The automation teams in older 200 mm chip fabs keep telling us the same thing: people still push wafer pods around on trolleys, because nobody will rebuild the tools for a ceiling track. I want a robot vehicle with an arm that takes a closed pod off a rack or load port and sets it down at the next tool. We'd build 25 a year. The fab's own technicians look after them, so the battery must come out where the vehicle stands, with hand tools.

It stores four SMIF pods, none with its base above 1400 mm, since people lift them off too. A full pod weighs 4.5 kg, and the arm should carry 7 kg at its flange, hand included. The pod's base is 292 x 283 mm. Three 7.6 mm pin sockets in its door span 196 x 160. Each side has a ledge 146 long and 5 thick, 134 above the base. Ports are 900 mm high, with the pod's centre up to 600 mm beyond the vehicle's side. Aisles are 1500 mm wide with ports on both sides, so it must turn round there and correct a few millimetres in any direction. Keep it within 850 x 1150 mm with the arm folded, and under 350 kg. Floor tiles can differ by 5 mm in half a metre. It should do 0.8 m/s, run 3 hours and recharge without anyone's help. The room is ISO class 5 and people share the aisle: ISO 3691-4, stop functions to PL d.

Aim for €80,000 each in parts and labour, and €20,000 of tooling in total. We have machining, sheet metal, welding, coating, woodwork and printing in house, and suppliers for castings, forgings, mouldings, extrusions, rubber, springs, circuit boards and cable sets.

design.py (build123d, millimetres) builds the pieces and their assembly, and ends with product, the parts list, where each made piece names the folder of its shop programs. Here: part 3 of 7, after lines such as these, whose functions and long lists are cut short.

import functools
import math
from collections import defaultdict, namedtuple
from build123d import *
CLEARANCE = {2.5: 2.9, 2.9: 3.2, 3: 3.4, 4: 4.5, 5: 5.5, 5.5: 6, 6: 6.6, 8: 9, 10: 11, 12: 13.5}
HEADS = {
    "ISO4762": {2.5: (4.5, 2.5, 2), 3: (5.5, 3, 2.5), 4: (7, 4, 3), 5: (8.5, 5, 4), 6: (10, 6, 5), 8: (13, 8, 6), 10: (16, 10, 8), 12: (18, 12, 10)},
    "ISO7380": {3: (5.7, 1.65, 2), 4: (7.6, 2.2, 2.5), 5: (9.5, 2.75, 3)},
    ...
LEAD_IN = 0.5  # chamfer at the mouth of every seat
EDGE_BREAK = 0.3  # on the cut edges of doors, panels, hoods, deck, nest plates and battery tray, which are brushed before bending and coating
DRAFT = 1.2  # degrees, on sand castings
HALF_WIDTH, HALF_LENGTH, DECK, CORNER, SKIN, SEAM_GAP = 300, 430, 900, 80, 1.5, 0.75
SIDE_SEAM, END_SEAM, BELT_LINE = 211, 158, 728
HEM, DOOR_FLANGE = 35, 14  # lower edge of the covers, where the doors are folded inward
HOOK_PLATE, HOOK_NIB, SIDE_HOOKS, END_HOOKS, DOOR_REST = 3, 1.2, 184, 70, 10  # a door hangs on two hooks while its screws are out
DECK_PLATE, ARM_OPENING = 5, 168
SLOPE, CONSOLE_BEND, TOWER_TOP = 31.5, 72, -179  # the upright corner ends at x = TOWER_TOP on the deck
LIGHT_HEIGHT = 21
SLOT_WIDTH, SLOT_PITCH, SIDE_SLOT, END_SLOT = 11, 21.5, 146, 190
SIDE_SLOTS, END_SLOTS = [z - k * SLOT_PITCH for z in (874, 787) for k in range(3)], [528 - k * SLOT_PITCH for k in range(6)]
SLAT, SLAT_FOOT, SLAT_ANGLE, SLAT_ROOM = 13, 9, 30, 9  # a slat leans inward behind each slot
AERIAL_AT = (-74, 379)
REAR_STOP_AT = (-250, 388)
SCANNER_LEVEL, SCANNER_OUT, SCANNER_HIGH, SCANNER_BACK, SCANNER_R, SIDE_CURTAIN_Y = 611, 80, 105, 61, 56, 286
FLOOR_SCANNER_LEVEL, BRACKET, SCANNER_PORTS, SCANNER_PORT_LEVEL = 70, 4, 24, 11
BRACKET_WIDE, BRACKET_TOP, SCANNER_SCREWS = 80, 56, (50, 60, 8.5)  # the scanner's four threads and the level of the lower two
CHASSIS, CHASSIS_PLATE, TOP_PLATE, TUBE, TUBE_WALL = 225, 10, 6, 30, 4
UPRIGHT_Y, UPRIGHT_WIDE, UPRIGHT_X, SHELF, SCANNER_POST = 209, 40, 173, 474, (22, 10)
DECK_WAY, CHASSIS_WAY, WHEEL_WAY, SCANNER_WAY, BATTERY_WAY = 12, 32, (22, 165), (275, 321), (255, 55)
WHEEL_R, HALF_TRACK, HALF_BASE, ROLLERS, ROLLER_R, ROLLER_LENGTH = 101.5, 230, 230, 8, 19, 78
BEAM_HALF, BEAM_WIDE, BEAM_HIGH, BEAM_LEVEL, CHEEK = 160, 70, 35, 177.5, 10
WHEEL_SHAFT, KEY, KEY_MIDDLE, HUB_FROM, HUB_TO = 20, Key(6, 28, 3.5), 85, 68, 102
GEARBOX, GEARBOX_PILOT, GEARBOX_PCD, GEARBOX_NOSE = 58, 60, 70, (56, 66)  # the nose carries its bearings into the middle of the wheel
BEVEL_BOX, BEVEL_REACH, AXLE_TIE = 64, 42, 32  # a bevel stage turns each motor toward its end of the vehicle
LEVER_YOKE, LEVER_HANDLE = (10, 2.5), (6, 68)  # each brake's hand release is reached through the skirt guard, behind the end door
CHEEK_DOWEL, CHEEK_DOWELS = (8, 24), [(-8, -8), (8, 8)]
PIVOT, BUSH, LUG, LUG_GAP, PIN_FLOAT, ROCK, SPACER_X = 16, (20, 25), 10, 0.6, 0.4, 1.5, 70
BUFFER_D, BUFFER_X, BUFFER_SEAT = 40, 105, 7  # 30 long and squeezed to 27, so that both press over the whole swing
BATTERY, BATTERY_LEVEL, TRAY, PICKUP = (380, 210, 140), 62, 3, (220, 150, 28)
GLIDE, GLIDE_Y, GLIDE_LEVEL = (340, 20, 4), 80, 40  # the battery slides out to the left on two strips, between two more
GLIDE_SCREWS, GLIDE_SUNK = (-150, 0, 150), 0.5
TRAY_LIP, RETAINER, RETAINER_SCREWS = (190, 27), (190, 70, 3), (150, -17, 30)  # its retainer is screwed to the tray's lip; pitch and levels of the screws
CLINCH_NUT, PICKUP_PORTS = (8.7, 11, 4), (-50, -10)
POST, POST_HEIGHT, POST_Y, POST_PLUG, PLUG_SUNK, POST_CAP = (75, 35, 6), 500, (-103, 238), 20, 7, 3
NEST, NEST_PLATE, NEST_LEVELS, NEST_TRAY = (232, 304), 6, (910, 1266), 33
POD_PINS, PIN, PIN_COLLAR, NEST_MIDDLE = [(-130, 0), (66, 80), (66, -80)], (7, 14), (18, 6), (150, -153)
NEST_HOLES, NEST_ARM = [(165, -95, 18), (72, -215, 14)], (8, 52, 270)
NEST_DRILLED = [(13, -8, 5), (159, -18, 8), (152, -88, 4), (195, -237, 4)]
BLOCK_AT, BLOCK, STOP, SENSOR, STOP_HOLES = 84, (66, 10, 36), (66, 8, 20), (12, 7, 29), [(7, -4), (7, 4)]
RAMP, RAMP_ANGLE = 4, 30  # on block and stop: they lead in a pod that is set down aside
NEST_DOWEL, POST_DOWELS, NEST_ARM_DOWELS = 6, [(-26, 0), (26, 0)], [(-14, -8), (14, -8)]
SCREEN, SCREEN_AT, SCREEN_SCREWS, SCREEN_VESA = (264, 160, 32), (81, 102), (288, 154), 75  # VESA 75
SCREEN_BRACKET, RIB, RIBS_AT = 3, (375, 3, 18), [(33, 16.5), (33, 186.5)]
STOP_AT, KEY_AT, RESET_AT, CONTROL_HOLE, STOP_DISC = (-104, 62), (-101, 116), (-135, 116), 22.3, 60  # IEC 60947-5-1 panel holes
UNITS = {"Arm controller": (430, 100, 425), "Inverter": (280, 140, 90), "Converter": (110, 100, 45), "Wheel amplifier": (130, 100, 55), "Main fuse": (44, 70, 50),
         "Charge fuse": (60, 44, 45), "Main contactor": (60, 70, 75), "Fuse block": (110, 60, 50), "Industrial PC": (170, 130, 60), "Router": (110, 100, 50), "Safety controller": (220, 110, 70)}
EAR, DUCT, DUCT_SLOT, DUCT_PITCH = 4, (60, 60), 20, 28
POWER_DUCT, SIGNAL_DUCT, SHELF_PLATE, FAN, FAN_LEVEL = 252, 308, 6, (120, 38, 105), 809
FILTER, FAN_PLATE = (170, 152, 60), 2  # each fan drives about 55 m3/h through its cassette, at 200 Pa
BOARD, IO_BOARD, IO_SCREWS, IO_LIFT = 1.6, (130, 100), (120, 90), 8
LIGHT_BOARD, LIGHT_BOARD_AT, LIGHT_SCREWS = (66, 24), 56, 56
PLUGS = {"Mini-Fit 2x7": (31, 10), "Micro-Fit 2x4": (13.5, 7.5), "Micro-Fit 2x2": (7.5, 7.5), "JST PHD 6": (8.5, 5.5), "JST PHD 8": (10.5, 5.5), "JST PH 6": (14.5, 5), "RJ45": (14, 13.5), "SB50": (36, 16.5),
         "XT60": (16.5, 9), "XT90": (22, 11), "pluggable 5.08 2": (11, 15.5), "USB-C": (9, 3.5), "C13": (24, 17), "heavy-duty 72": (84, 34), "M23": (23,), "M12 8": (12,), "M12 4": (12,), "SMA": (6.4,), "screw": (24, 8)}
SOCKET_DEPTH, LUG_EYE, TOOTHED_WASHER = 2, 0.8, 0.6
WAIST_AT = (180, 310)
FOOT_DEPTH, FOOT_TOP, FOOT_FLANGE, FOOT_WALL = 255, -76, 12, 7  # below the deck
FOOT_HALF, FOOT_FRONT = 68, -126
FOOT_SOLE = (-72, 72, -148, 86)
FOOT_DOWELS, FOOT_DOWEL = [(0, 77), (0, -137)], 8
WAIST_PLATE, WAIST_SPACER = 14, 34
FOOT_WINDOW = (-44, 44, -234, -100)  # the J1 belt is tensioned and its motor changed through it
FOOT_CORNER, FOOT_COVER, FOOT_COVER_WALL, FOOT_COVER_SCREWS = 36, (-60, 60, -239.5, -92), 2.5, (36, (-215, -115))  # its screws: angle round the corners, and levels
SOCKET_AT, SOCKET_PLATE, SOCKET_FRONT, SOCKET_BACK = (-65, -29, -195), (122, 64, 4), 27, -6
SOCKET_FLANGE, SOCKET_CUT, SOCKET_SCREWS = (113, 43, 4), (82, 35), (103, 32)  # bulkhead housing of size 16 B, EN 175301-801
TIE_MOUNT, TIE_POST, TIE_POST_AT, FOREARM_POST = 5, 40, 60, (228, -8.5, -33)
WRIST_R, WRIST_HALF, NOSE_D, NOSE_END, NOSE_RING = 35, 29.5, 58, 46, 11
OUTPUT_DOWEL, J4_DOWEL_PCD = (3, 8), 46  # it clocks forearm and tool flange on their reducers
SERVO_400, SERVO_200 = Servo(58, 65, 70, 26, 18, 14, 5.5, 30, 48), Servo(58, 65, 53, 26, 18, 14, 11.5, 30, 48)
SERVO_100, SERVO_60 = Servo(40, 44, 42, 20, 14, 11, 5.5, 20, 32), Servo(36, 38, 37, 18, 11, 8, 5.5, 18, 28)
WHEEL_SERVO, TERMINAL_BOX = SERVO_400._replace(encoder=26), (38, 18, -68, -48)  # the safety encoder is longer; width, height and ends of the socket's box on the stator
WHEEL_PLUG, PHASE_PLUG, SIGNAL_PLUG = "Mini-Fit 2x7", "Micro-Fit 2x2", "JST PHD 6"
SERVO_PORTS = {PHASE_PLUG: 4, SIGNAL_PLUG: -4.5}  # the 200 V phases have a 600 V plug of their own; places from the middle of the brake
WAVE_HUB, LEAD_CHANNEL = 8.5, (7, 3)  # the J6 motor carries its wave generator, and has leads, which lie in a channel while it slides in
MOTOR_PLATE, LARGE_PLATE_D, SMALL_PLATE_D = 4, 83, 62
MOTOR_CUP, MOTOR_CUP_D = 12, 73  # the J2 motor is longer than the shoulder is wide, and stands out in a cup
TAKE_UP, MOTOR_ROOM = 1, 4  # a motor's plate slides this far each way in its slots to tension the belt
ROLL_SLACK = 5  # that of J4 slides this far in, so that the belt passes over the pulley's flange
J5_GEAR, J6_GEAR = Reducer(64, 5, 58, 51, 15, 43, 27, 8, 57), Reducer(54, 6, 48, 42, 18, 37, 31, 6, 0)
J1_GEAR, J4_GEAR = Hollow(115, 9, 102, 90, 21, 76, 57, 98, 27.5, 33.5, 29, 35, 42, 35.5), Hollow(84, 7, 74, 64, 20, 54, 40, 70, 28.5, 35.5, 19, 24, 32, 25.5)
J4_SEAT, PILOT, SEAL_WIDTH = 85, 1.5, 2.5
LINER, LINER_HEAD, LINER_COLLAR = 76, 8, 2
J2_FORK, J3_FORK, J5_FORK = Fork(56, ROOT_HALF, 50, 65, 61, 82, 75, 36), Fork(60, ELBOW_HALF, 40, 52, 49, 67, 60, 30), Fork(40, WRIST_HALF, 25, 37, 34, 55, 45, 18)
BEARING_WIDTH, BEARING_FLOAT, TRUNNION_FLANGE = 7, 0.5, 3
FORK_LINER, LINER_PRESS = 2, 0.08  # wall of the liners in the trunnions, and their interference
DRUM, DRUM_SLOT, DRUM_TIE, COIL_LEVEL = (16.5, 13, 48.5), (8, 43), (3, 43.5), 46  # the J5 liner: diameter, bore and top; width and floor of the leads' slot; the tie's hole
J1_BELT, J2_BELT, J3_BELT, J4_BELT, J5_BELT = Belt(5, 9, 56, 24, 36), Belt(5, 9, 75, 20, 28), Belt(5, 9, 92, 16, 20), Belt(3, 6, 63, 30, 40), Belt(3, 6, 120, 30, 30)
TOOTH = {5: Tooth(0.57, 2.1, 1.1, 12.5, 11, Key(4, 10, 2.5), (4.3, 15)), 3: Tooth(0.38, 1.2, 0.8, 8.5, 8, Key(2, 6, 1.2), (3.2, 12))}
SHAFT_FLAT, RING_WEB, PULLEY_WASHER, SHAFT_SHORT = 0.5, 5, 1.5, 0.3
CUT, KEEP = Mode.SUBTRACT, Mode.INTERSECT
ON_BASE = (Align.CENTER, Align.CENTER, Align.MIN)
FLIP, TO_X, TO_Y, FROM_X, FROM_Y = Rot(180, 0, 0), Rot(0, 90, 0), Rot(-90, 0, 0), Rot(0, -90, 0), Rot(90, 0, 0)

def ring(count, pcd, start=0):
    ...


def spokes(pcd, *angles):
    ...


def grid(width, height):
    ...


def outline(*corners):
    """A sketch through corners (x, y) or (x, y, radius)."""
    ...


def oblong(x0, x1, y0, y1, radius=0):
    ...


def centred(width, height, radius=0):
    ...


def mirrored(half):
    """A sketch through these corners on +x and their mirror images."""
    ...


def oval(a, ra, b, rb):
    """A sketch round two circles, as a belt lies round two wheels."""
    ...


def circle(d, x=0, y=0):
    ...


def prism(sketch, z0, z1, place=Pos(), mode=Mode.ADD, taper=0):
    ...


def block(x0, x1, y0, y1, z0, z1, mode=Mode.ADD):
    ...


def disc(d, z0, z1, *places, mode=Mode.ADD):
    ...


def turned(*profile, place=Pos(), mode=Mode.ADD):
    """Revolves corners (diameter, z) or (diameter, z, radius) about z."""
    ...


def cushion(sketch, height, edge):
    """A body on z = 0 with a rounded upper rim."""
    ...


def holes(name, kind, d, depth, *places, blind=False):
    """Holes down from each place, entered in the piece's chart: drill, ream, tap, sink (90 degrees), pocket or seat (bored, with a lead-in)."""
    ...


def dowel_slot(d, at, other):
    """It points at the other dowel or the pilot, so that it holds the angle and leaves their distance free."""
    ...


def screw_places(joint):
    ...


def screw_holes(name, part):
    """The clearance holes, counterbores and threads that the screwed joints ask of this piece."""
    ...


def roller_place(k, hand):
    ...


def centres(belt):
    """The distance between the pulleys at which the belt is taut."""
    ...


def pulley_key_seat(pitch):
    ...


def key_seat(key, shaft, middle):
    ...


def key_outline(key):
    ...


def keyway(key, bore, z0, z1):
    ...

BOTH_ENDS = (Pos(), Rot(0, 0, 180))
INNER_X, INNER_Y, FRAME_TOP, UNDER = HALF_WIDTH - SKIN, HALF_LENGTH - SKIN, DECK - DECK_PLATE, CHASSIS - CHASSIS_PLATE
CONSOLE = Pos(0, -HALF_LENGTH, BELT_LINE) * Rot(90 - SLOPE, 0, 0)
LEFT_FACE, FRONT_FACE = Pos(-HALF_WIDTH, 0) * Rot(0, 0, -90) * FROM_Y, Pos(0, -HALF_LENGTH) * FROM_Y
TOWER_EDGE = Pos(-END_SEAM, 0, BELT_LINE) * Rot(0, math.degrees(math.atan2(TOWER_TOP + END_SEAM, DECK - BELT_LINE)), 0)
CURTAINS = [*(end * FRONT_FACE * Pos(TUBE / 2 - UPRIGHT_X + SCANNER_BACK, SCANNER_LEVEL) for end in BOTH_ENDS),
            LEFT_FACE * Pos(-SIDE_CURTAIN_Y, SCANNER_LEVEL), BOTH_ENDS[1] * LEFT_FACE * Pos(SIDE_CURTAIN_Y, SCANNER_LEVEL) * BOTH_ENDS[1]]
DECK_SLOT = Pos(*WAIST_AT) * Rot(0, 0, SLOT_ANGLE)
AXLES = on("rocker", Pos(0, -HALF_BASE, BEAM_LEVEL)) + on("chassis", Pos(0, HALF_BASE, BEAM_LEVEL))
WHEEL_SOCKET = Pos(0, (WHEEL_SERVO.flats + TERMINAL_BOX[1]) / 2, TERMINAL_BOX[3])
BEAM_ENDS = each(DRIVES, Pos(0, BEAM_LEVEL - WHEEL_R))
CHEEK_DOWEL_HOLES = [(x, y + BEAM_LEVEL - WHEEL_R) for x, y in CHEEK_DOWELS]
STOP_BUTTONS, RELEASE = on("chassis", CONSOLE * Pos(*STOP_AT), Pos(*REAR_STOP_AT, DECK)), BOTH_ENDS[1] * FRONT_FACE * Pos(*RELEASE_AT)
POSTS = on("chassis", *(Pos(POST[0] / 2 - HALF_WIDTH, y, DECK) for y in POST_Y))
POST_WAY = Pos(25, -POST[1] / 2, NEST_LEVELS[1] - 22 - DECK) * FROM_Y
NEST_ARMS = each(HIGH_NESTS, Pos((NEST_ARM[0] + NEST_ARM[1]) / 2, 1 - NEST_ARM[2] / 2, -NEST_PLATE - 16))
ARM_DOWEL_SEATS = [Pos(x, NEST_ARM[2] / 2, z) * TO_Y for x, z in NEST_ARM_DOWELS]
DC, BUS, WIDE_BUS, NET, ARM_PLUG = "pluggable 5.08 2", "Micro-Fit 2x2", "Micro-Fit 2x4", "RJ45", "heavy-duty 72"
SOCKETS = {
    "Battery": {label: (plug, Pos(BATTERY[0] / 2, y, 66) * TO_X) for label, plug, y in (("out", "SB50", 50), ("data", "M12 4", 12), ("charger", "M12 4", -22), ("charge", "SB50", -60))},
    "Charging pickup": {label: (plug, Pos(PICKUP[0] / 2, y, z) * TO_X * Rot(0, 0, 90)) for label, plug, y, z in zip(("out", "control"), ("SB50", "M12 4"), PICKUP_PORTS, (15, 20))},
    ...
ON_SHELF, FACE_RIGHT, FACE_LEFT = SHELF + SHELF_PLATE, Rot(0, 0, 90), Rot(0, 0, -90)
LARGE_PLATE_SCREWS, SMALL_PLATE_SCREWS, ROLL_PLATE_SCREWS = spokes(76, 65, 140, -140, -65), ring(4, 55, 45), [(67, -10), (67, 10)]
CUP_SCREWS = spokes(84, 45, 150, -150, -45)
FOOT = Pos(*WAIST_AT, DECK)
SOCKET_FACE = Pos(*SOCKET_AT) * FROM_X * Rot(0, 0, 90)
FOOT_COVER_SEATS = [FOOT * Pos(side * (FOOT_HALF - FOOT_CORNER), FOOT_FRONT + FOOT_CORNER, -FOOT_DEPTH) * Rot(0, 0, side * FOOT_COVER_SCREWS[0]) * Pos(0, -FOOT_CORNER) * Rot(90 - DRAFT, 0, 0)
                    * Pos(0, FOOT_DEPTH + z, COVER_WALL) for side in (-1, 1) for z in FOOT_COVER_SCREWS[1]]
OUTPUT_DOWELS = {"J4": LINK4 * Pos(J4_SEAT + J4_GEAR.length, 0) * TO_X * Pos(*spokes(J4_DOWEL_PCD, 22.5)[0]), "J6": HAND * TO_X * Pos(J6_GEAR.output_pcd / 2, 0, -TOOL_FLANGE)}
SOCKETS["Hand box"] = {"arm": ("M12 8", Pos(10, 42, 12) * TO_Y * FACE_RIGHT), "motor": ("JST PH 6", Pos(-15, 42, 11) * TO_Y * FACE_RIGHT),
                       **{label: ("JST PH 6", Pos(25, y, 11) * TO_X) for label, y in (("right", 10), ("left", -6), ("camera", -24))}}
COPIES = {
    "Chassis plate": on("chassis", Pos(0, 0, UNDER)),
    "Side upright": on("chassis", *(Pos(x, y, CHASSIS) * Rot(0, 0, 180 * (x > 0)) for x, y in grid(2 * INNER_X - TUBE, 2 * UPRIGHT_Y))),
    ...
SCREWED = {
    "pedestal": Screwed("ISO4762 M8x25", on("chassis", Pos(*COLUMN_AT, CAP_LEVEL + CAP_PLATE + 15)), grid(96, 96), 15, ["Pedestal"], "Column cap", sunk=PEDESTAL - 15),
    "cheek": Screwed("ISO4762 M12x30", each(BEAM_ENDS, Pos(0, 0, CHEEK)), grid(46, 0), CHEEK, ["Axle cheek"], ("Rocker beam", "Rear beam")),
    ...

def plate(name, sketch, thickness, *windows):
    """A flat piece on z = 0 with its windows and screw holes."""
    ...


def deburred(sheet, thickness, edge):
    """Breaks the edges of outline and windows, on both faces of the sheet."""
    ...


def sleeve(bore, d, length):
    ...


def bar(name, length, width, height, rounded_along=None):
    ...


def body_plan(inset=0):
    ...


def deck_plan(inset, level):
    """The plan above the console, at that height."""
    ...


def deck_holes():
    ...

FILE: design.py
# ---------------------------------------------------------------- running gear

def axle_beam(name):
    d, length = CHEEK_DOWEL
    with BuildPart() as part:
        add(bar(name, 2 * BEAM_HALF, BEAM_WIDE, BEAM_HIGH))
        holes(name, "ream", d, length - CHEEK + 1, *(AXLES[0][1].inverse() * end * Pos(*p) for _, end in BEAM_ENDS[:2] for p in CHEEK_DOWELS), blind=True)
    return part.part


def make_rocker_beam():
    with BuildPart() as part:
        add(axle_beam("Rocker beam"))
        holes("Rocker beam", "ream", BUSH[0], BEAM_WIDE, Pos(0, BEAM_WIDE / 2) * TO_Y)
        holes("Rocker beam", "pocket", BUFFER_D + 6, BUFFER_SEAT, *((x, 0, BEAM_HIGH / 2) for x in (-BUFFER_X, BUFFER_X)))
    return part.part


def make_axle_cheek():
    top, half = BEAM_LEVEL + BEAM_HIGH / 2 - WHEEL_R, 44
    with BuildPart() as part:
        add(plate("Axle cheek", outline((-half, -half, 30), (half, -half, 30), (half, top, 10), (-half, top, 10)), CHEEK))
        holes("Axle cheek", "seat", GEARBOX_PILOT, CHEEK, FLIP)
        holes("Axle cheek", "ream", CHEEK_DOWEL[0], CHEEK, *((*p, CHEEK) for p in CHEEK_DOWEL_HOLES))
        extrude(dowel_slot(CHEEK_DOWEL[0], *CHEEK_DOWEL_HOLES), amount=CHEEK, mode=CUT)
    return part.part


def make_rocker_pin():
    d, length = PIVOT - 0.03, BEAM_WIDE + 2 * (LUG + LUG_GAP) + PIN_FLOAT
    with BuildPart() as part:
        turned((0, -5), (21, -5), (22, -4.5), (22, 0), (d, 0), (d, length - 1), (d - 2, length), (0, length))
        screw_holes("Rocker pin", part)
    return part.part


def make_wheel_gearbox():
    nose, reach = GEARBOX_NOSE
    with BuildPart() as part:
        turned((0, -GEARBOX), (68, -GEARBOX), (80, 8 - GEARBOX), (80, 0), (GEARBOX_PILOT - 0.03, 0), (GEARBOX_PILOT - 0.03, 4), (nose, 6), (nose, reach - 1), (nose - 2, reach), (26.1, reach), (26.1, -20), (0, -20))
        disc(40.2, -20, -10, mode=CUT)  # the planet carrier's room
        prism(centred(BEVEL_BOX, BEVEL_BOX, 6), -BEVEL_BOX / 2 - 2, BEVEL_REACH, Pos(0, 0, -GEARBOX - BEVEL_BOX / 2) * TO_X)
        screw_holes("Wheel gearbox", part)
    return part.part


def make_wheel_motor():
    width, height, back, front = TERMINAL_BOX
    with BuildPart() as part:
        servo_section(WHEEL_SERVO, -WHEEL_SERVO.stator - WHEEL_SERVO.brake, 0)
        add(servo_encoder(WHEEL_SERVO))
        prism(oblong(-width / 2, width / 2, 0, WHEEL_SERVO.flats / 2 + height, 3), back, front)
        socket_mouth(WHEEL_PLUG, WHEEL_SOCKET)
    return part.part


def make_brake_lever():
    (width, t), (d, reach), half = LEVER_YOKE, LEVER_HANDLE, WHEEL_SERVO.flats / 2
    side = [(half, -5), (half, half + 4, t), (half + t, half + 4 + t, 2 * t), (half + t, -5)]
    other = [(-c[0], *c[1:]) for c in side]
    with BuildPart() as part:
        prism(outline(side[0], side[1], other[1], other[0], other[3], other[2], side[2], side[3]), -width / 2, width / 2)
        turned((0, half + 4), (d, half + 4), (d, reach - 18), (2 * d, reach - 16), (2 * d, reach, 3), (0, reach), place=TO_Y)
    return part.part


def make_wheel_shaft():
    d, end = WHEEL_SHAFT - 0.02, HUB_TO - 0.5
    with BuildPart() as part:
        turned((0, -19.9), (40, -19.9), (40, -10.1), (26, -10.1), (26, HUB_FROM), (d, HUB_FROM), (d, end - 1), (d - 2, end), (0, end))
        prism(key_outline(KEY), 0, KEY.width, key_seat(KEY, WHEEL_SHAFT, KEY_MIDDLE), CUT)
        screw_holes("Wheel shaft", part)
    return part.part


def wheel_hub(hand):
    middle, half, room = HALF_TRACK - BEAM_HALF, ROLLER_LENGTH / 2, GEARBOX_NOSE[0] + 4
    with BuildPart() as part:
        turned((WHEEL_SHAFT, HUB_FROM - middle), (room, HUB_FROM - middle), (room, -32), (116, -32), (116, -27), (72, -27), (72, 27), (116, 27), (116, HUB_TO - middle), (WHEEL_SHAFT, HUB_TO - middle))
        with Locations(*(roller_place(k, hand) for k in range(ROLLERS))):
            with Locations((-15, 0, half + 2), (-15, 0, -half - 2)):
                Box(46, 14, 4)
        keyway(KEY, WHEEL_SHAFT, -40, 40)
    return part.part


def make_wheel_roller():
    half = ROLLER_LENGTH / 2
    end = math.sqrt(WHEEL_R ** 2 - 0.62 * half ** 2) - WHEEL_R + ROLLER_R
    with BuildPart() as part:
        with BuildSketch(Plane.XZ):
            with BuildLine():
                ThreePointArc((end, -half), (ROLLER_R, 0), (end, half))
                Polyline((end, half), (0, half), (0, -half), (end, -half))
            make_face()
        revolve(axis=Axis.Z)
    return part.part


def make_battery_tray(edge=EDGE_BREAK):
    t, y, top, (width, drop) = TRAY, BATTERY[1] / 2 + 5, UNDER - BATTERY_LEVEL, TRAY_LIP
    half = [(y, 0, t), (y, top, 2 * t), (y + 33, top), (y + 33, top - t), (y + t, top - t, t), (y + t, -t, 2 * t)]
    with BuildPart() as part:
        prism(mirrored(half), 12 - BATTERY[0] / 2, BATTERY[0] / 2 - 12, Rot(0, 0, 90) * FROM_Y)
        prism(outline((12, 0), (0, 0, 2 * t), (0, -drop), (t, -drop), (t, -t, t), (12, -t)), -width / 2, width / 2, Pos(-BATTERY[0] / 2, 0) * FROM_Y)
        holes("Battery tray", "drill", CLINCH_NUT[0], t, *(Pos(0, 0, -BATTERY_LEVEL) * place for _, place in COPIES["Clinch nut"]))
        screw_holes("Battery tray", part)
    return deburred(part.part, TRAY, edge)


def make_glide_strip():
    mouths, sink = [(x, 0, GLIDE[2] / 2) for x in GLIDE_SCREWS], HEADS["ISO10642"][3][0] + 2 * GLIDE_SUNK
    with BuildPart() as part:
        Box(*GLIDE)
        holes("Glide strip", "drill", CLEARANCE[3], GLIDE[2], *mouths)
        holes("Glide strip", "sink", sink, (sink - CLEARANCE[3]) / 2, *mouths)
    return part.part


def make_clinch_nut():
    shank, d, height = CLINCH_NUT
    with BuildPart() as part:
        turned((6, -0.9), (shank, -0.9), (shank, 0), (d, 0), (d, height), (6, height))
    return part.part


def make_battery_retainer():
    width, height, t = RETAINER
    return plate("Battery retainer", oblong(-width / 2, width / 2, -TRAY_LIP[1], height - TRAY_LIP[1], 6), t)


# ---------------------------------------------------------------- covers; masked spots under their screws earth them to the frame

def wall(x0, x1, y0, y1, z0, z1):
    """The part of the body's skin that lies in this box."""
    prism(body_plan(), z0, z1)
    prism(body_plan(SKIN), z0, z1, mode=CUT)
    block(x0, x1, y0, y1, z0, z1, KEEP)


def scanner_notch():
    r = SCANNER_R + 1.5
    return outline((-SCANNER_BACK - 30, -r), (r, -r, 44), (r, r, 44), (-SCANNER_BACK - 30, r))


def scanner_window():
    return scanner_notch() & oblong(-SCANNER_BACK - 1.5, 70, -70, 70)


def corner_panel(name, side, end):
    def cut_corner(size, z0, z1):
        block(side * HALF_WIDTH, side * (HALF_WIDTH - size), end * HALF_LENGTH, end * (HALF_LENGTH - size), z0, z1, CUT)

    with BuildPart() as part:
        wall(side * HALF_WIDTH, side * (END_SEAM + SEAM_GAP), end * (SIDE_SEAM + SEAM_GAP), end * HALF_LENGTH, HEM, BELT_LINE - SEAM_GAP)
        cut_corner(CORNER + 0.5, BELT_LINE - LIGHT_HEIGHT, BELT_LINE)
        if side == end:
            cut_corner(CORNER + 6, 0, FLOOR_SCANNER_LEVEL + SCANNER_HIGH + 5)  # for the floor scanner
        if end > 0:
            prism(scanner_window(), -5, 1, CURTAINS[2 if side < 0 else 3], CUT)
        screw_holes(name, part)
    return part.part


def panel_outline(seam, z0, z1):
    return oblong(SEAM_GAP - seam, seam - SEAM_GAP, z0, z1, 1)


def vent_slots(length, levels):
    with BuildSketch() as slots:
        with Locations(*((0, z) for z in levels)):
            SlotOverall(length, SLOT_WIDTH)
    return slots.sketch


def slat(slot):
    """Spot-welded behind its slot, whose round ends stay open; the brake can't bend it out of the panel itself"""
    t, (rise, lean), (ny, nz) = SKIN, spokes(2 * SLAT, -SLAT_ANGLE)[0], spokes(2 * SKIN, -90 - SLAT_ANGLE)[0]
    section = outline((-SLAT_FOOT, 0), (0, 0, 2 * t), (rise, lean), (rise + ny, lean + nz), (-t * math.tan(math.radians(SLAT_ANGLE / 2)), -t, t), (-SLAT_FOOT, -t))
    with BuildPart() as part:
        prism(section, 4 - slot / 2, slot / 2 - 4, FACE_RIGHT * FROM_Y)
    return part.part


def make_side_slat():
    return slat(SIDE_SLOT)


def make_end_slat():
    return slat(END_SLOT)


def door(name, seam, *windows):
    t, half, top, foot = SKIN, seam - SEAM_GAP, BELT_LINE - SEAM_GAP, HEM + 3 * SKIN
    with BuildPart() as part:
        add(plate(name, outline((-half, foot), (half, foot), (half, top, 1), (-half, top, 1)), t, *windows))
        prism(outline((foot, t), (HEM, t, 2 * t), (HEM, t - DOOR_FLANGE), (HEM + t, t - DOOR_FLANGE), (HEM + t, 0, t), (foot, 0)), -half, half, FACE_RIGHT * FROM_Y)
    return part.part


def make_end_door(edge=EDGE_BREAK):
    return deburred(door("End door", END_SEAM, vent_slots(END_SLOT, END_SLOTS), FRONT_FACE.inverse() * CURTAINS[0] * scanner_notch()), SKIN, edge)


def make_door_hook():  # its nib drops behind the rail or rest, within the seam's gap
    back = TUBE + 1
    return plate("Door hook", outline((0, 0), (back, 0), (back, -HOOK_NIB), (back + 4, -HOOK_NIB), (back + 9, 3), (back + 9, 7), (10, 18), (0, 18)), HOOK_PLATE)


def make_rear_hood(edge=EDGE_BREAK):
    with BuildPart() as part:
        wall(-HALF_WIDTH, HALF_WIDTH, SIDE_SEAM + SEAM_GAP, HALF_LENGTH, BELT_LINE + SEAM_GAP, FRAME_TOP - 0.5)
        holes("Rear hood", "drill", CONTROL_HOLE, SKIN, RELEASE)
        screw_holes("Rear hood", part)
    return deburred(part.part, SKIN, edge)


def make_hood_corner(edge=EDGE_BREAK):
    with BuildPart() as part:
        wall(-HALF_WIDTH, 0, -HALF_LENGTH, -SIDE_SEAM - SEAM_GAP, BELT_LINE + SEAM_GAP, FRAME_TOP - 0.5)
        split(bisect_by=Plane(TOWER_EDGE * FROM_X))
        screw_holes("Hood corner", part)
    return deburred(part.part, SKIN, edge)


def make_hood_cheek():  # closes the upright corner down to the console
    upright = math.cos(math.atan2(TOWER_TOP + END_SEAM, DECK - BELT_LINE))
    top, run, front = (FRAME_TOP - 0.5 - BELT_LINE) / upright, math.tan(math.radians(SLOPE)) * upright, HALF_LENGTH - SKIN
    return plate("Hood cheek", outline((front, 7), (front, top), (HALF_LENGTH + 0.12 - top * run, top), (HALF_LENGTH + 0.12 - 7 * run, 7)), SKIN)


def make_console(edge=EDGE_BREAK):
    """The sloping face, rolled round into the right side; its edges are square to the sheet."""
    with BuildLine(Plane.XZ.offset(80)) as section:
        FilletPolyline((-200, 0), (HALF_WIDTH, 0), (HALF_WIDTH, -260), radius=CONSOLE_BEND)
    with BuildPart() as bounds:
        block(-200, HALF_WIDTH + 1, -HALF_LENGTH - 1, -SIDE_SEAM - SEAM_GAP, BELT_LINE + 1.2, FRAME_TOP - 0.5)
        split(bisect_by=Plane(TOWER_EDGE * Pos(-SKIN - 1, 0) * TO_X))
    face = Shell([(Face.extrude(edge, (0, 400, 0)) & (CONSOLE.inverse() * bounds.part)).face() for edge in section.edges()])
    with BuildPart() as part:
        add(Solid.thicken(face, -math.copysign(SKIN, face.faces().sort_by(SortBy.AREA)[-1].normal_at().Z)))
        block(-200, 0.2 - END_SEAM, -5, 3.2, -5, 1, CUT)  # clears the corner's edge
        prism(Pos(*SCREEN_AT) * oblong(-SCREEN[0] / 2 - 0.5, SCREEN[0] / 2 + 0.5, -SCREEN[1] / 2 - 0.5, SCREEN[1] / 2 + 0.5, 2), -5, 1, mode=CUT)
        holes("Console", "drill", CONTROL_HOLE, SKIN, STOP_AT, KEY_AT, RESET_AT)
        screw_holes("Console", part)
    return deburred(part.part, SKIN, edge)


def make_front_deck(edge=EDGE_BREAK):
    return deburred(plate("Front deck", deck_plan(0, FRAME_TOP), DECK_PLATE, oblong(-400, 400, -0.25, 500), *deck_holes()), DECK_PLATE, edge)


def make_rear_deck(edge=EDGE_BREAK):
    deck = plate("Rear deck", deck_plan(0, FRAME_TOP), DECK_PLATE, oblong(-400, 400, -500, 0.25), DECK_SLOT * oval((0, 0), ARM_OPENING / 2, (300, 0), ARM_OPENING / 2), circle(9, *AERIAL_AT),
                 circle(CONTROL_HOLE, *REAR_STOP_AT), *deck_holes())
    return deburred(deck, DECK_PLATE, edge)


def make_deck_insert(edge=EDGE_BREAK):  # closes the slot by which the rear deck slides round the arm
    half = ARM_OPENING / 2 - 0.4
    return deburred(plate("Deck insert", deck_plan(0, FRAME_TOP) & DECK_SLOT * oblong(24, 300, -half, half), DECK_PLATE, circle(ARM_OPENING, *WAIST_AT)), DECK_PLATE, edge)


def make_scanner():
    back, r, top = -SCANNER_BACK, SCANNER_R - 3, SCANNER_HIGH
    with BuildPart() as part:
        add(cushion(outline((back, -r, 4), (r, -r, 50), (r, r, 50), (back, r, 4)), 42, 3))
        turned((0, 40), (92, 40), (84, 50), (66, 52), (2 * r - 2, top - 12), (2 * SCANNER_R, top - 12), (2 * SCANNER_R, top, 3), (0, top))  # window and lid
        prism(outline((-r + 4, 40), (r - 4, 40), (35, 66), (35, top), (-35, top), (-35, 66)), back, -28, Rot(0, 0, 90) * FROM_Y)  # the spine behind the window
        prism(circle(102) - circle(80) - outline((0, 0), (-r, r), (-r, -r)), top - 0.5, top, mode=CUT)
        for screw in ((back + 7, 5 - r), (back + 7, r - 5), (-20, 5 - r), (-20, r - 5)):
            disc(4, 40.5, 50, screw, mode=CUT)
        disc(22, top - 0.6, top, (-28, 0), mode=CUT)
        disc(4, 41, 42.6, *spokes(98, 84, 92, 100))  # status lamps
        disc(5, top - 0.6, top, mode=CUT)
        disc(7, -3, 0, Pos(back, 0, 86) * FROM_X, mode=CUT)
        sockets("Scanner")
        screw_holes("Scanner", part)
    return part.part


def make_scanner_bracket():
    t, top = BRACKET, UNDER - FLOOR_SCANNER_LEVEL
    with BuildPart() as part:
        prism(outline((0, -4), (0, top, 2 * t), (-BRACKET_TOP, top), (-BRACKET_TOP, top - t), (-t, top - t, t), (-t, -4)), -BRACKET_WIDE / 2, BRACKET_WIDE / 2, FROM_Y)
        holes("Scanner bracket", "drill", 18, t, *(Pos(*p, SCANNER_PORT_LEVEL) * TO_X for p in grid(0, SCANNER_PORTS)))
        screw_holes("Scanner bracket", part)
    return part.part


def make_bracket_gusset():  # with one welded to each edge, the bracket bears a person's foot on the scanner
    t, top = BRACKET, UNDER - FLOOR_SCANNER_LEVEL - BRACKET
    return plate("Bracket gusset", outline((-t, 0), (-t, top - 5), (-t - 5, top), (-BRACKET_TOP, top), (-BRACKET_TOP, top - 8, 6), (-t - 10, 0, 4)), t)


def make_light_lens():
    d, lip = 2 * CORNER, 2 * (CORNER - SKIN) - 0.1
    with BuildPart() as part:
        turned((d - 10, 0), (d, 0), (d, 0.3 - LIGHT_HEIGHT), (lip, 0.3 - LIGHT_HEIGHT), (lip, -LIGHT_HEIGHT - 12), (d - 10, -LIGHT_HEIGHT - 12))
        prism(outline((0, 0), (100, -100), (100, 100)), -50, 1, mode=KEEP)
        disc(7, LIGHT_BOARD_AT, 72, *(Pos(0, y, -LIGHT_HEIGHT / 2) * TO_X for y in (-LIGHT_SCREWS / 2, LIGHT_SCREWS / 2)))
        screw_holes("Light lens", part)
    return part.part


# ---------------------------------------------------------------- posts and nests

def post_plan(inset, radius=0):
    return oblong(inset - POST[0] / 2, POST[0] / 2 - inset, inset - POST[1] / 2, POST[1] / 2 - inset, radius)


def make_post():
    arm_screws = [POSTS[0][1].inverse() * place for _, place in screw_places(SCREWED["nest arms"])[:2]]
    with BuildPart() as part:
        prism(post_plan(0), 0, POST_HEIGHT)
        prism(post_plan(POST[2]), 0, POST_HEIGHT, mode=CUT)
        holes("Post", "drill", 11, POST[2], *(place * Pos(0, 0, POST[1] - POST[2]) for place in arm_screws))  # for the driver
        holes("Post", "drill", DECK_WAY, POST[2], POST_WAY)  # for the sensor's lead
        holes("Post", "ream", NEST_DOWEL, POST[2], *(POSTS[0][1].inverse() * NEST_ARMS[0][1] * seat * FLIP for seat in ARM_DOWEL_SEATS))
        screw_holes("Post", part)
    return part.part


def make_post_plug():  # welded in above the rim, so that its screws draw the rim onto the deck
    with BuildPart() as part:
        add(plate("Post plug", post_plan(POST[2] + 0.1, 2), POST_PLUG))
        holes("Post plug", "drill", 12, POST_PLUG, (0, 0, POST_PLUG))
        holes("Post plug", "ream", NEST_DOWEL, POST_PLUG, *(Pos(*p) * FLIP for p in POST_DOWELS))
    return part.part


def make_post_cap():
    with BuildPart() as part:
        prism(post_plan(0, 1), 0, POST_CAP)
        prism(post_plan(POST[2] + 0.1, 2), -9, 0)
        disc(14, -9, 0, *grid(POST[0] - 1, 0), mode=CUT)  # clears the tip of the guard rail's screw
    return part.part


def nest_plate(name, corner):
    width, length = NEST
    lead = oblong(BLOCK_AT - 4, BLOCK_AT + 4, -BLOCK[1], 5, 3)
    with BuildPart() as part:
        add(plate(name, outline((0, 0, 4), (0, -length, corner), (width, -length, 6), (width, 0, 6)), NEST_PLATE, lead, *(circle(d, x, y) for x, y, d in NEST_HOLES)))
        for x, y, d in NEST_DRILLED:
            holes(name, "drill", d, NEST_PLATE, (x, y, NEST_PLATE))
    return part.part


def make_nest_tray():
    t, x0, x1, y0, y1 = SKIN, 5, NEST[0] - 5, 5 - NEST[1], -3
    flange = outline((0, 0), (2 * t + 1, 0, 2 * t), (2 * t + 1, NEST_TRAY), (t + 1, NEST_TRAY), (t + 1, t, t), (0, t))
    with BuildPart() as part:
        block(x0, x1, y0, y1, 0, t)
        for x, y, turn, length in ((x1, y1, 0, y1 - y0), (x0, y0, 180, y1 - y0), (x1, y0, -90, x1 - x0), (POST[0], y1, 90, x1 - POST[0])):
            prism(flange, 1, length - 1, Pos(x, y) * Rot(0, 0, turn) * Pos(-1, 0) * FROM_Y)
        screw_holes("Nest tray", part)
    return part.part


def pod_ramp(part, up, inward):
    top = part.faces().sort_by(up)[-1]
    chamfer(top.edges().sort_by(inward)[-1], RAMP, RAMP / math.tan(math.radians(RAMP_ANGLE)), reference=top)


def make_sensor_block():
    width, thickness, height = BLOCK
    with BuildPart() as part:
        block(-width / 2, width / 2, 0, height, 0, thickness)
        pod_ramp(part, Axis.Y, Axis.Z)
        block(-SENSOR[0] / 2 - 0.2, SENSOR[0] / 2 + 0.2, 0, height, thickness - SENSOR[1], thickness, CUT)
        screw_holes("Sensor block", part)
    return part.part


def make_nest_pin():
    """Its round tip finds a hole in the pod's door, which comes to rest on the collar."""
    (d, height), (collar, seat) = PIN, PIN_COLLAR
    with BuildPart() as part:
        turned((0, 0), (collar, 0), (collar, seat - 1), (collar - 2, seat), (d, seat), (d, seat + height, 3), (0, seat + height))
        screw_holes("Nest pin", part)
    return part.part


# ---------------------------------------------------------------- electric units

def socket_mouth(plug, place):
    across = PLUGS[plug]
    prism(circle(*across) if len(across) == 1 else oblong(-across[0] / 2, across[0] / 2, -across[1] / 2, across[1] / 2), -SOCKET_DEPTH, 0.5, place, CUT)


def sockets(name):
    for plug, place in SOCKETS[name].values():
        socket_mouth(plug, place)


def cased(name, width, depth, height):
    with BuildPart() as part:
        add(cushion(oblong(-width / 2, width / 2, -depth / 2, depth / 2, 5), height, 2))
        sockets(name)
        screw_holes(name, part)
    return part.part


def unit(name, vents=0):
    """A case on a foot with two ears, with cooling grooves in its back."""
    width, depth, height = UNITS[name]
    with BuildPart() as part:
        add(cushion(oblong(-width / 2, width / 2, -depth / 2, depth / 2, 3), height, 1.5))
        prism(oblong(-width / 2 - 13, width / 2 + 13, 3 - depth / 2, depth / 2 - 3, 3), 0, EAR)
        if vents:
            with Locations((0, depth / 2, height / 2 + 1)), GridLocations(width / (vents + 1), 0, vents, 1):
                Box(8, 8, height - 14, mode=CUT)
        sockets(name)
        screw_holes(name, part)
    return part.part


def duct(name, length):
    width, height = DUCT
    with BuildPart() as part:
        Box(width, length, height, align=ON_BASE)
        block(2 - width / 2, width / 2 - 2, -length, length, 2, height, CUT)
        with Locations((0, 0, 8)), GridLocations(0, DUCT_PITCH, 1, length // DUCT_PITCH):
            Box(width, DUCT_SLOT, height, align=ON_BASE, mode=CUT)
        screw_holes(name, part)
    return part.part


def bare_board(size, screws):
    with BuildPart() as part:
        with BuildSketch():
            Rectangle(*size)
            with Locations(*screws):
                Circle(1.6, mode=CUT)
        extrude(amount=BOARD)
    return part.part


def make_distribution_board():
    return bare_board(IO_BOARD, grid(*IO_SCREWS))


def make_light_board():
    return bare_board(LIGHT_BOARD, grid(LIGHT_SCREWS, 0))


def make_fan_plate():  # a hat over the filter
    t, end, x, y, top = FAN_PLATE, UPRIGHT_Y + 12, FILTER[0] / 2 + 6, FILTER[1] / 2 + 1, FAN_PLATE + FILTER[2] - TUBE
    half = [(x, t, t), (x, top, 2 * t), (end, top), (end, top - t), (x + t, top - t, t), (x + t, 0, 2 * t)]
    with BuildPart() as part:
        prism(mirrored(half), -63, 63, FROM_Y)
        prism(centred(FILTER[0] + 2, 2 * y, 2), 0, t)
        disc(FAN[0] - 4, 0, t, mode=CUT)
        screw_holes("Fan plate", part)
    return part.part


def make_fan():  # frame, finger guard and impeller as one piece
    size, depth, _ = FAN
    with BuildPart() as part:
        add(plate("Fan", oblong(-size / 2, size / 2, -size / 2, size / 2, 6), depth, circle(size - 4)))
        disc(44, 0, depth - 2)
        with PolarLocations(size / 3, 4, 45):
            Box(size / 3, 4, 3, align=ON_BASE)
        for d in range(56, size - 10, 16):
            add(sleeve(d, d + 4, 2))
        with Locations((0, 0, depth / 2)), PolarLocations(37, 7):
            Box(36, 24, 1.5, rotation=(38, 0, 0))
    return part.part


def screen_window(room=0):
    x, y = SCREEN[0] / 2 - 13 + room, SCREEN[1] / 2 - 12 + room
    return oblong(-x, x, -y, y)


def make_screen():
    width, height, depth = SCREEN
    with BuildPart() as part:
        prism(oblong(-width / 2, width / 2, -height / 2, height / 2, 2), -1.4, 1.5)
        prism(oblong(10 - width / 2, width / 2 - 10, 4 - height / 2, height / 2 - 22, 4), 1.5 - depth, 0)
        prism(screen_window(1.2), 0.5, 2, mode=CUT)
        sockets("Screen")
        screw_holes("Screen", part)
    return part.part


def make_screen_bracket():
    t, x, floor, end, long = SCREEN_BRACKET, SCREEN[0] / 2 - 6, 3 - SCREEN[2], SCREEN_SCREWS[0] / 2 + 4, SCREEN_SCREWS[1] / 2 + 5
    half = [(x, floor, t), (x, 0, 2 * t), (end, 0), (end, -t), (x + t, -t, t), (x + t, floor - t, 2 * t)]
    with BuildPart() as part:
        prism(outline(*half, *((-c[0], *c[1:]) for c in half[::-1])), -47, 47, FROM_Y)
        for side in BOTH_ENDS:
            prism(oblong(x + 12, end, -long, long, 2), -t, 0, side)
        screw_holes("Screen bracket", part)
    return part.part


def panel_control(name, collar, height):
    with BuildPart() as part:
        turned((0, -30), (22, -30), (22, 0), (collar, 0), (collar, height, 1.5), (collar - 7, height), (collar - 7, height - 1), (collar - 9, height - 1), (collar - 9, height), (0, height))
        sockets(name)
    return part.part


def make_stop_button_head():
    with BuildPart() as part:
        turned((0, 0), (27, 0), (28, 12), (33, 20), (33, 31, 5), (0, 33))
    return part.part


def key_control(name):
    with BuildPart() as part:
        add(panel_control(name, 28, 9))
        turned((0, 8), (22, 8), (20, 20, 1.5), (13, 20), (13, 19), (11, 19), (11, 20.5), (0, 20.5))  # the lock's face stands in a groove
        block(-1, 1, -4, 4, 15, 21, CUT)
    return part.part


def make_aerial():
    with BuildPart() as part:
        turned((0, -18), (8, -18), (8, 0), (14, 0), (14, 8), (12, 10), (12, 45), (8, 140, 3), (0, 140))
        sockets("Aerial")
    return part.part

def make_earthing_strap():
    drop = BEAM_LEVEL - BEAM_HIGH / 2
    with BuildPart() as part:
        prism(outline((10, 0), (-14, 0, 6), (-14, -drop), (-12, -drop), (-12, -3.5, 4), (10, -3.5)), -10, 10, FACE_RIGHT * FROM_Y)
        screw_holes("Earthing strap", part)
    return part.part


# ---------------------------------------------------------------- arm: bought drive parts

def servo_section(servo, z0, z1):
    with BuildSketch() as section:
        Rectangle(servo.flats, servo.flats)
        Circle(servo.corners / 2, mode=KEEP)
    prism(section.sketch, z0, z1)


def shaft_flat(d, z0, z1):
    block(d / 2 - SHAFT_FLAT, d, -d, d, z0, z1, CUT)


def servo_stator(name, servo):
    with BuildPart() as part:
        servo_section(servo, -servo.stator, 0)
        disc(servo.pilot - 0.02, 0, 2.5)
        chamfer(part.edges().group_by(Axis.Z)[-1], LEAD_IN)
        disc(servo.flats / 2 + 1, 8 - servo.stator, -8, mode=CUT)  # the rotor's room, between the bearing shields
        Hole(servo.shaft / 2 + 0.05)
        screw_holes(name, part)
    return part.part


def servo_socket(servo, shift=0):
    return Pos(0, servo.flats / 2, shift - servo.stator - servo.brake / 2) * TO_Y


def servo_brake(servo, ports=SERVO_PORTS):
    with BuildPart() as part:
        servo_section(servo, -servo.stator - servo.brake, -servo.stator)
        disc(servo.shaft + 1, -servo.stator - servo.brake, 0, mode=CUT)
        for plug, shift in ports.items():
            socket_mouth(plug, servo_socket(servo, shift))
    return part.part


def servo_encoder(servo):
    front = -servo.stator - servo.brake
    with BuildPart() as part:
        disc(0.8 * servo.flats, front - servo.encoder, front)
        fillet(part.edges().group_by(Axis.Z)[0], 3)
        disc(servo.shaft + 1, front - 7, front, mode=CUT)
    return part.part


def pulley_seat(pitch, shoulder):
    """A shaft's end with its key seat, a little shorter than the pulley."""
    tooth = TOOTH[pitch]
    end = shoulder + tooth.face - SHAFT_SHORT
    turned((0, shoulder), (tooth.bore, shoulder), (tooth.bore, end - 0.4), (tooth.bore - 0.8, end), (0, end))
    prism(key_outline(tooth.key), 0, tooth.key.width, Pos(0, 0, shoulder) * pulley_key_seat(pitch), CUT)


def servo_rotor(name, servo, pitch=0):
    with BuildPart() as part:
        disc(servo.shaft, -servo.stator - servo.brake - 6, servo.reach)
        chamfer(part.edges().group_by(Axis.Z)[-1], 0.4)
        disc(servo.flats / 2, 8.2 - servo.stator, -8.2)
        if pitch:
            pulley_seat(pitch, servo.reach)
        else:
            end = servo.reach + WAVE_HUB - SHAFT_SHORT
            turned((0, servo.reach), (J6_GEAR.shaft, servo.reach), (J6_GEAR.shaft, end - 0.3), (J6_GEAR.shaft - 0.6, end), (0, end))
            shaft_flat(J6_GEAR.shaft, servo.reach, end)
        screw_holes(name, part)
    return part.part


def reducer_housing(name, gear):
    """Circular spline and the outer ring of the crossed roller bearing; the flange seats on z = 0."""
    nose = 2.5 - gear.length
    with BuildPart() as part:
        turned((gear.shaft + 6.1, gear.thick), (gear.flange - 0.02, gear.thick), (gear.flange - 0.02, 0), (gear.body - 0.02, 0), (gear.body - 0.02, nose + LEAD_IN),
               (gear.body - 1, nose), (gear.output + 0.1, nose), (gear.output + 0.1, 0), (gear.shaft + 6.1, 0))
        screw_holes(name, part)
    return part.part


def reducer_output(name, gear):
    """The flexspline's cup on the bearing's inner ring."""
    with BuildPart() as part:
        disc(gear.output - 0.02, -gear.length, -0.2)
        chamfer(part.edges().group_by(Axis.Z)[0], 0.3)
        disc(gear.output - 3, -0.45 * gear.length, 0, mode=CUT)
        screw_holes(name, part)
    return part.part


def wave_plug(gear, reach):
    disc(gear.output - 3.4, -0.3 * gear.length, -0.2)
    disc(gear.shaft + 6, -1, reach)


def reducer_input(name, gear, belt, reach):
    with BuildPart() as part:
        wave_plug(gear, reach)
        pulley_seat(belt.pitch, reach)
        screw_holes(name, part)
    return part.part


def make_j6_wave_generator():
    """A screw and a washer clamp its hub on the shoulder of the motor's shaft, against the gear's thrust either way."""
    shoulder = NOSE_RING - SERVO_60.reach
    with BuildPart() as part:
        wave_plug(J6_GEAR, shoulder)
        Hole(J6_GEAR.shaft / 2 + 0.01)
        block(J6_GEAR.shaft / 2 - SHAFT_FLAT + 0.01, J6_GEAR.shaft / 2 + 1, -2, 2, shoulder - WAVE_HUB, shoulder - LEAD_IN)  # drives by the shaft's flat
        disc(TOOTH[3].washer[1] + 1, -J6_GEAR.length, shoulder - WAVE_HUB, mode=CUT)
    return part.part


def hollow_housing(name, gear):
    body = gear.body - 0.02
    with BuildPart() as part:
        turned((gear.shaft + 0.1, -gear.depth), (body - 1.6, -gear.depth), (body, 0.8 - gear.depth), (body, 0), (gear.flange, 0), (gear.flange, gear.thick), (body, gear.thick),
               (body, gear.length - 3), (body - 1, gear.length - 2.5), (gear.output + 0.1, gear.length - 2.5), (gear.output + 0.1, 2), (gear.shaft + 0.1, 2))
        screw_holes(name, part)
    return part.part


def hollow_output(name, gear):
    with BuildPart() as part:
        disc(gear.output - 0.02, 2.2, gear.length)
        chamfer(part.edges().group_by(Axis.Z)[-1], 0.3)
        Hole(gear.shaft / 2 + 0.45)
        screw_holes(name, part)
    return part.part


def dowelled(output, j):
    d, length = OUTPUT_DOWEL
    with BuildPart() as part:
        add(output)
        disc(d, -length / 2, 0, COPIES[f"{j} reducer output"][0][1].inverse() * OUTPUT_DOWELS[j], mode=CUT)
    return part.part


def hollow_input(name, gear):
    with BuildPart() as part:
        disc(gear.shaft, -gear.tail, gear.length - 1)
        disc(gear.end, -gear.tail, -gear.depth - 0.2)
        Hole(gear.bore / 2)
        screw_holes(name, part)
    return part.part


def lip_seal(gear):
    rim, lip = gear.seal + 0.3, gear.body - 0.8
    with BuildPart() as part:
        turned((rim, 0), (rim, SEAL_WIDTH), (lip, SEAL_WIDTH), (lip, SEAL_WIDTH - 0.8), (lip + 2, 0))
    return part.part


def bearing_ring(bore, d):
    with BuildPart() as part:
        add(sleeve(bore, d, BEARING_WIDTH))
        chamfer(part.edges().filter_by(GeomType.CIRCLE), 0.3)
    return part.part


def bearing_outer(fork):
    middle = (fork.bore + fork.bearing) / 2
    with BuildPart() as part:
        add(bearing_ring(middle + 2, fork.bearing))
        with Locations((0, 0, 1.5)):
            add(sleeve(middle - 3.35, middle + 3, BEARING_WIDTH - 3))  # the balls, their cage and both seals
    return part.part


def bearing_inner(fork):
    middle = (fork.bore + fork.bearing) / 2
    with BuildPart() as part:
        add(bearing_ring(fork.bore, middle - 2))
        with Locations((0, 0, 1.47)):
            add(sleeve(middle - 3.4, middle, BEARING_WIDTH - 2.94), mode=CUT)
    return part.part


def pulley_blank(pitch, teeth, flanged=True):
    tooth = TOOTH[pitch]
    r = teeth * pitch / (2 * math.pi) - tooth.cord
    with BuildSketch() as wheel:
        Circle(r)
        with PolarLocations(r, teeth):
            SlotOverall(2 * tooth.depth + 0.2, 0.64 * pitch, mode=CUT)
    prism(wheel.sketch, 0, tooth.face)
    if flanged:
        disc(2 * r + 4, 0, 0.8, (0, 0, 0), (0, 0, tooth.face - 0.8))


def pulley(pitch, teeth):
    tooth = TOOTH[pitch]
    with BuildPart() as part:
        pulley_blank(pitch, teeth)
        Hole(tooth.bore / 2 + 0.01)
        keyway(tooth.key, tooth.bore, 0, tooth.face)
    return part.part


def ring_pulley(name, belt, gear):
    with BuildPart() as part:
        pulley_blank(belt.pitch, belt.reducer, flanged=False)
        Hole(gear.bore / 2)
        disc(gear.end_pcd + 6.5, RING_WEB, TOOTH[belt.pitch].face, mode=CUT)
        screw_holes(name, part)
    return part.part


def timing_belt(belt):
    """Round the motor's pulley at the origin and the reducer's on +x; the teeth in mesh are left out"""
    tooth, span = TOOTH[belt.pitch], centres(belt)
    r1, r2 = (teeth * belt.pitch / (2 * math.pi) - tooth.cord + 0.02 for teeth in (belt.motor, belt.reducer))
    lean, back = math.asin((r2 - r1) / span), tooth.cord + tooth.back
    low = (tooth.face - belt.width) / 2
    with BuildPart() as part:
        with BuildSketch(Plane.XY.offset(low)):
            add(oval((0, 0), r1 + back, (span, 0), r2 + back))
            add(oval((0, 0), r1, (span, 0), r2), mode=CUT)
            with Locations(*(Rot(0, 0, side * math.degrees(lean)) * Pos(k * belt.pitch, side * (r1 + 0.2 - tooth.depth / 2)) * Rot(0, 0, 90 + side * 90)
                             for side in (1, -1) for k in range(3, int(span / belt.pitch) - 2))):
                Trapezoid(0.6 * belt.pitch, tooth.depth, 70)
        extrude(amount=belt.width)
    return part.part


# ---------------------------------------------------------------- arm: parts that the joints share

def belt_slots(d, points, slack=TAKE_UP):
    return [oval((x - slack, y), CLEARANCE[d] / 2, (x + TAKE_UP, y), CLEARANCE[d] / 2) for x, y in points]


def motor_plate(name, sketch, servo, *windows):
    with BuildPart() as part:
        add(plate(name, sketch, MOTOR_PLATE, *windows))
        holes(name, "seat", servo.pilot, MOTOR_PLATE, FLIP)
    return part.part


def make_motor_cup():
    half = [(38, 37, 8), (-20, 37, 20), (-42, 24, 5)]
    with BuildPart() as part:
        disc(MOTOR_CUP_D, -MOTOR_CUP, MOTOR_PLATE)
        prism(outline(*half, *((x, -y, r) for x, y, r in half[::-1])), -MOTOR_CUP, MOTOR_PLATE - MOTOR_CUP)
        for slot in belt_slots(3, CUP_SCREWS):
            prism(slot, -MOTOR_CUP, 0, mode=CUT)
        holes("Motor cup", "pocket", SERVO_400.corners + 1, MOTOR_CUP, Pos(0, 0, -MOTOR_CUP) * FLIP)
        holes("Motor cup", "seat", SERVO_400.pilot, MOTOR_PLATE, FLIP)
        screw_holes("Motor cup", part)
    return part.part


def make_roll_motor_plate():
    half, axis = [(-20, 20, 6), (66, 20, 3), (72, 12, 3)], centres(J4_BELT)
    with BuildPart() as part:
        add(motor_plate("Roll motor plate", outline(*half, *((x, -y, r) for x, y, r in half[::-1])), SERVO_100,
                        oval((axis - ROLL_SLACK, 0), 11, (axis, 0), 12), *belt_slots(4, ROLL_PLATE_SCREWS, ROLL_SLACK)))
        holes("Roll motor plate", "tap", 4, MOTOR_PLATE + 1, (TIE_POST_AT, 0, MOTOR_PLATE))
    return part.part


def make_tie_mount():
    with BuildPart() as part:
        add(plate("Tie mount", oblong(-11, 5, -5, 5, 1), TIE_MOUNT))
        block(-2.5, 2.5, -5, 5, 1.8, 3.8, CUT)
    return part.part


def make_tie_post():
    with BuildPart() as part:
        prism(outline(*ring(6, 8)), 0, TIE_POST)
        disc(4, -MOTOR_PLATE, 0)
    return part.part


def make_lead_socket():
    with BuildPart() as part:
        prism(outline(*ring(6, 20)), 0, 3)
        disc(16, -7, 0)
        sockets("Lead socket")
    return part.part


def trunnion(name, fork):
    """The hollow pin opposite a reducer: the harness passes through it, and the bearing floats on it, as the reducer alone holds the link along its axis."""
    step, spigot, journal = fork.half - fork.inner, fork.bearing + 0.97, fork.bore - 0.03  # f7
    end, shoulder = step + BEARING_WIDTH, step - BEARING_FLOAT
    with BuildPart() as part:
        turned((fork.way + 5, -TRUNNION_FLANGE), (fork.flange, -TRUNNION_FLANGE), (fork.flange, 0), (spigot, 0), (spigot, step - 2), (spigot - 1, step - 1.5), (fork.bore + 3.5, step - 1.5),
               (fork.bore + 3.5, shoulder), (journal, shoulder), (journal, end - LEAD_IN), (journal - 1, end), (fork.way + 3, end), (fork.way, end - 1.5), (fork.way, 2.5 - TRUNNION_FLANGE))
        screw_holes(name, part)
    return part.part


def liner(gear):
    """It keeps the harness off the reducer's spinning bore; its collar is trapped between link and reducer."""
    head, collar, tube, bore, back = gear.bore + 1 + LINER_PRESS, gear.shaft + 5, gear.bore - 1.5, gear.bore - 5, LINER_HEAD - LINER_COLLAR
    with BuildPart() as part:
        turned((bore + 2, 0), (head - 1, 0), (head, LEAD_IN), (head, back), (collar, back), (collar, LINER_HEAD - 0.2), (tube, LINER_HEAD - 0.2), (tube, LINER),
               (bore + 1, LINER), (bore, LINER - LEAD_IN), (bore, 1))
    return part.part


def fork_liner(fork):
    """A smooth mouth at each end of a trunnion's bore, over which the loose wires slide."""
    end, tight, bore = fork.half - fork.inner + BEARING_WIDTH + 1, fork.way + LINER_PRESS, fork.way - 2 * FORK_LINER
    top = -TRUNNION_FLANGE - FORK_LINER
    with BuildPart() as part:
        turned((bore, top, 3.5), (fork.way + 8, top, 1), (fork.way + 8, -TRUNNION_FLANGE), (tight, -TRUNNION_FLANGE), (tight, end - 2), (tight - 1, end), (bore, end, 1))
    return part.part


def make_j5_liner():
    """It turns with the wrist. The J6 motor's leads come up through it, are tied to it, and wind round it like a clock spring."""
    (d, bore, top), (slot, floor), tight = DRUM, DRUM_SLOT, J5_FORK.shoulder + LINER_PRESS
    foot, flange = SERVO_60.flats / 2, WRIST_HALF - BEARING_WIDTH - 0.7
    with BuildPart() as part:
        turned((bore, foot, 1), (tight - 1, foot), (tight, foot + LEAD_IN), (tight, flange), (d, flange), (d, top, 0.5), (bore, top, 0.5))
        block(-slot / 2, slot / 2, -d, 0, floor, top, CUT)
        holes("J5 liner", "drill", DRUM_TIE[0], d / 4, Pos(d / 2, 0, DRUM_TIE[1]) * TO_X)
    return part.part


def liner_seat(name, gear, face):
    holes(name, "pocket", gear.shaft + 6, LINER_COLLAR, face)
    holes(name, "seat", gear.bore + 1, LINER_HEAD - LINER_COLLAR + 1, face * Pos(0, 0, -LINER_COLLAR))


def fork_seats(name, axis, fork, gear):
    holes(name, "seat", gear.body, fork.half - fork.inner, Pos(*axis, -fork.half) * FLIP)
    holes(name, "seat", fork.bearing + 1, fork.half - fork.inner, Pos(*axis, fork.half))


def output_seat(name, gear, mouth, depth):
    """The seal's seat, and under it the pilot for the reducer's output."""
    holes(name, "seat", gear.seal, depth - PILOT, mouth)
    holes(name, "seat", gear.output, PILOT, mouth * Pos(0, 0, PILOT - depth))


def hub_seats(name, fork, gear, web):
    """A link that turns in a fork: the reducer on one side, the bearing on the other, and through it the face for the screws."""
    face = gear.length - fork.half
    output_seat(name, gear, Pos(0, 0, -fork.inner) * FLIP, fork.inner + face)
    holes(name, "seat", fork.bearing - 0.02, BEARING_WIDTH, (0, 0, fork.inner))  # N7
    holes(name, "pocket", fork.shoulder, fork.inner - BEARING_WIDTH - face - web, (0, 0, fork.inner - BEARING_WIDTH))


def on_side(side, half, body):
    """A body drawn on z = 0, set on the harness side (1) or the belt side (-1) of a link."""
    return Pos(0, 0, side * half) * (body if side > 0 else body.mirror(Plane.XY))


# ---------------------------------------------------------------- arm: foot

def foot_plan(inset):
    return oblong(inset - FOOT_HALF, FOOT_HALF - inset, FOOT_FRONT + inset, FOOT_HALF - inset, FOOT_CORNER - inset)


def foot_skin(stock=0):
    with BuildPart() as part:
        prism(oblong(*FOOT_SOLE, 16), -FOOT_DEPTH - stock, FOOT_FLANGE - FOOT_DEPTH, taper=DRAFT)
        prism(foot_plan(0), -FOOT_DEPTH, FOOT_TOP + stock, taper=DRAFT)
        fillet(part.faces().filter_by(Axis.Z).sort_by(Axis.Z)[1].inner_wires()[0].edges(), 3)
    return part.part


def foot_room(beyond=1):
    width, height, _ = SOCKET_PLATE
    with BuildPart() as seat:
        prism(oblong(-width / 2 - 2, width / 2 + 2, -height / 2 - 2, height / 2 + 2, 7), 0, 8, SOCKET_FACE)
        prism(oblong(*FOOT_WINDOW, 10), -FOOT_FRONT - 20, -FOOT_FRONT, FROM_Y)
        add(foot_skin(), mode=Mode.INTERSECT)
        prism(centred(SOCKET_SCREWS[0] + 8, SOCKET_SCREWS[1] + 8, 4), -10, 0, SOCKET_FACE)
    with BuildPart() as part:
        prism(foot_plan(FOOT_WALL), -FOOT_DEPTH - 3, FOOT_TOP - 12, taper=DRAFT)
        fillet(part.faces().sort_by(Axis.Z)[-1].edges(), 3)
        prism(oval((0, 0), 49, (0, -centres(J1_BELT)), 45), FOOT_TOP - 13, FOOT_TOP + beyond, taper=DRAFT)
        add(seat.part)
    return part.part


def make_foot():
    with BuildPart() as part:
        add(foot_skin())
        add(foot_room(), mode=CUT)
        holes("Foot", "ream", FOOT_DOWEL, FOOT_FLANGE, *(Pos(*p, -FOOT_DEPTH) * FLIP for p in FOOT_DOWELS))
        prism(dowel_slot(FOOT_DOWEL, *FOOT_DOWELS[::-1]), -FOOT_DEPTH, FOOT_FLANGE - FOOT_DEPTH, mode=CUT)
        screw_holes("Foot", part)
    return part.part


def make_foot_cover():
    """It shuts the dust of the J1 belt in the foot."""
    with BuildPart() as part:
        prism(foot_plan(-FOOT_COVER_WALL), -FOOT_DEPTH, FOOT_TOP, taper=DRAFT)
        prism(foot_plan(0), -FOOT_DEPTH, FOOT_TOP, mode=CUT, taper=DRAFT)
        prism(oblong(*FOOT_COVER, 12), 0, FOOT_DEPTH, FROM_Y, KEEP)
        holes("Foot cover", "drill", CLEARANCE[3], FOOT_COVER_WALL, *(FOOT.inverse() * seat for seat in FOOT_COVER_SEATS))
        screw_holes("Foot cover", part)
    return part.part


def make_waist_plate():
    with BuildPart() as part:
        add(plate("Waist plate", foot_plan(4), WAIST_PLATE))
        holes("Waist plate", "seat", J1_GEAR.body, WAIST_PLATE, (0, 0, WAIST_PLATE))
    return part.part


def make_socket_plate():
    width, height, thickness = SOCKET_PLATE
    return plate("Socket plate", oblong(-width / 2, width / 2, -height / 2, height / 2, 6), thickness, centred(*SOCKET_CUT, 2))


def make_arm_socket():
    with BuildPart() as part:
        prism(centred(*SOCKET_FLANGE[:2], 4), 0, SOCKET_FLANGE[2])
        prism(centred(93, SOCKET_FLANGE[1], 5), 0, SOCKET_FRONT)
        prism(centred(SOCKET_CUT[0] - 8, SOCKET_CUT[1] - 1, 3), SOCKET_BACK, 0)
        socket_mouth(ARM_PLUG, Pos(0, 0, SOCKET_FRONT))
        screw_holes("Arm socket", part)
    return part.part
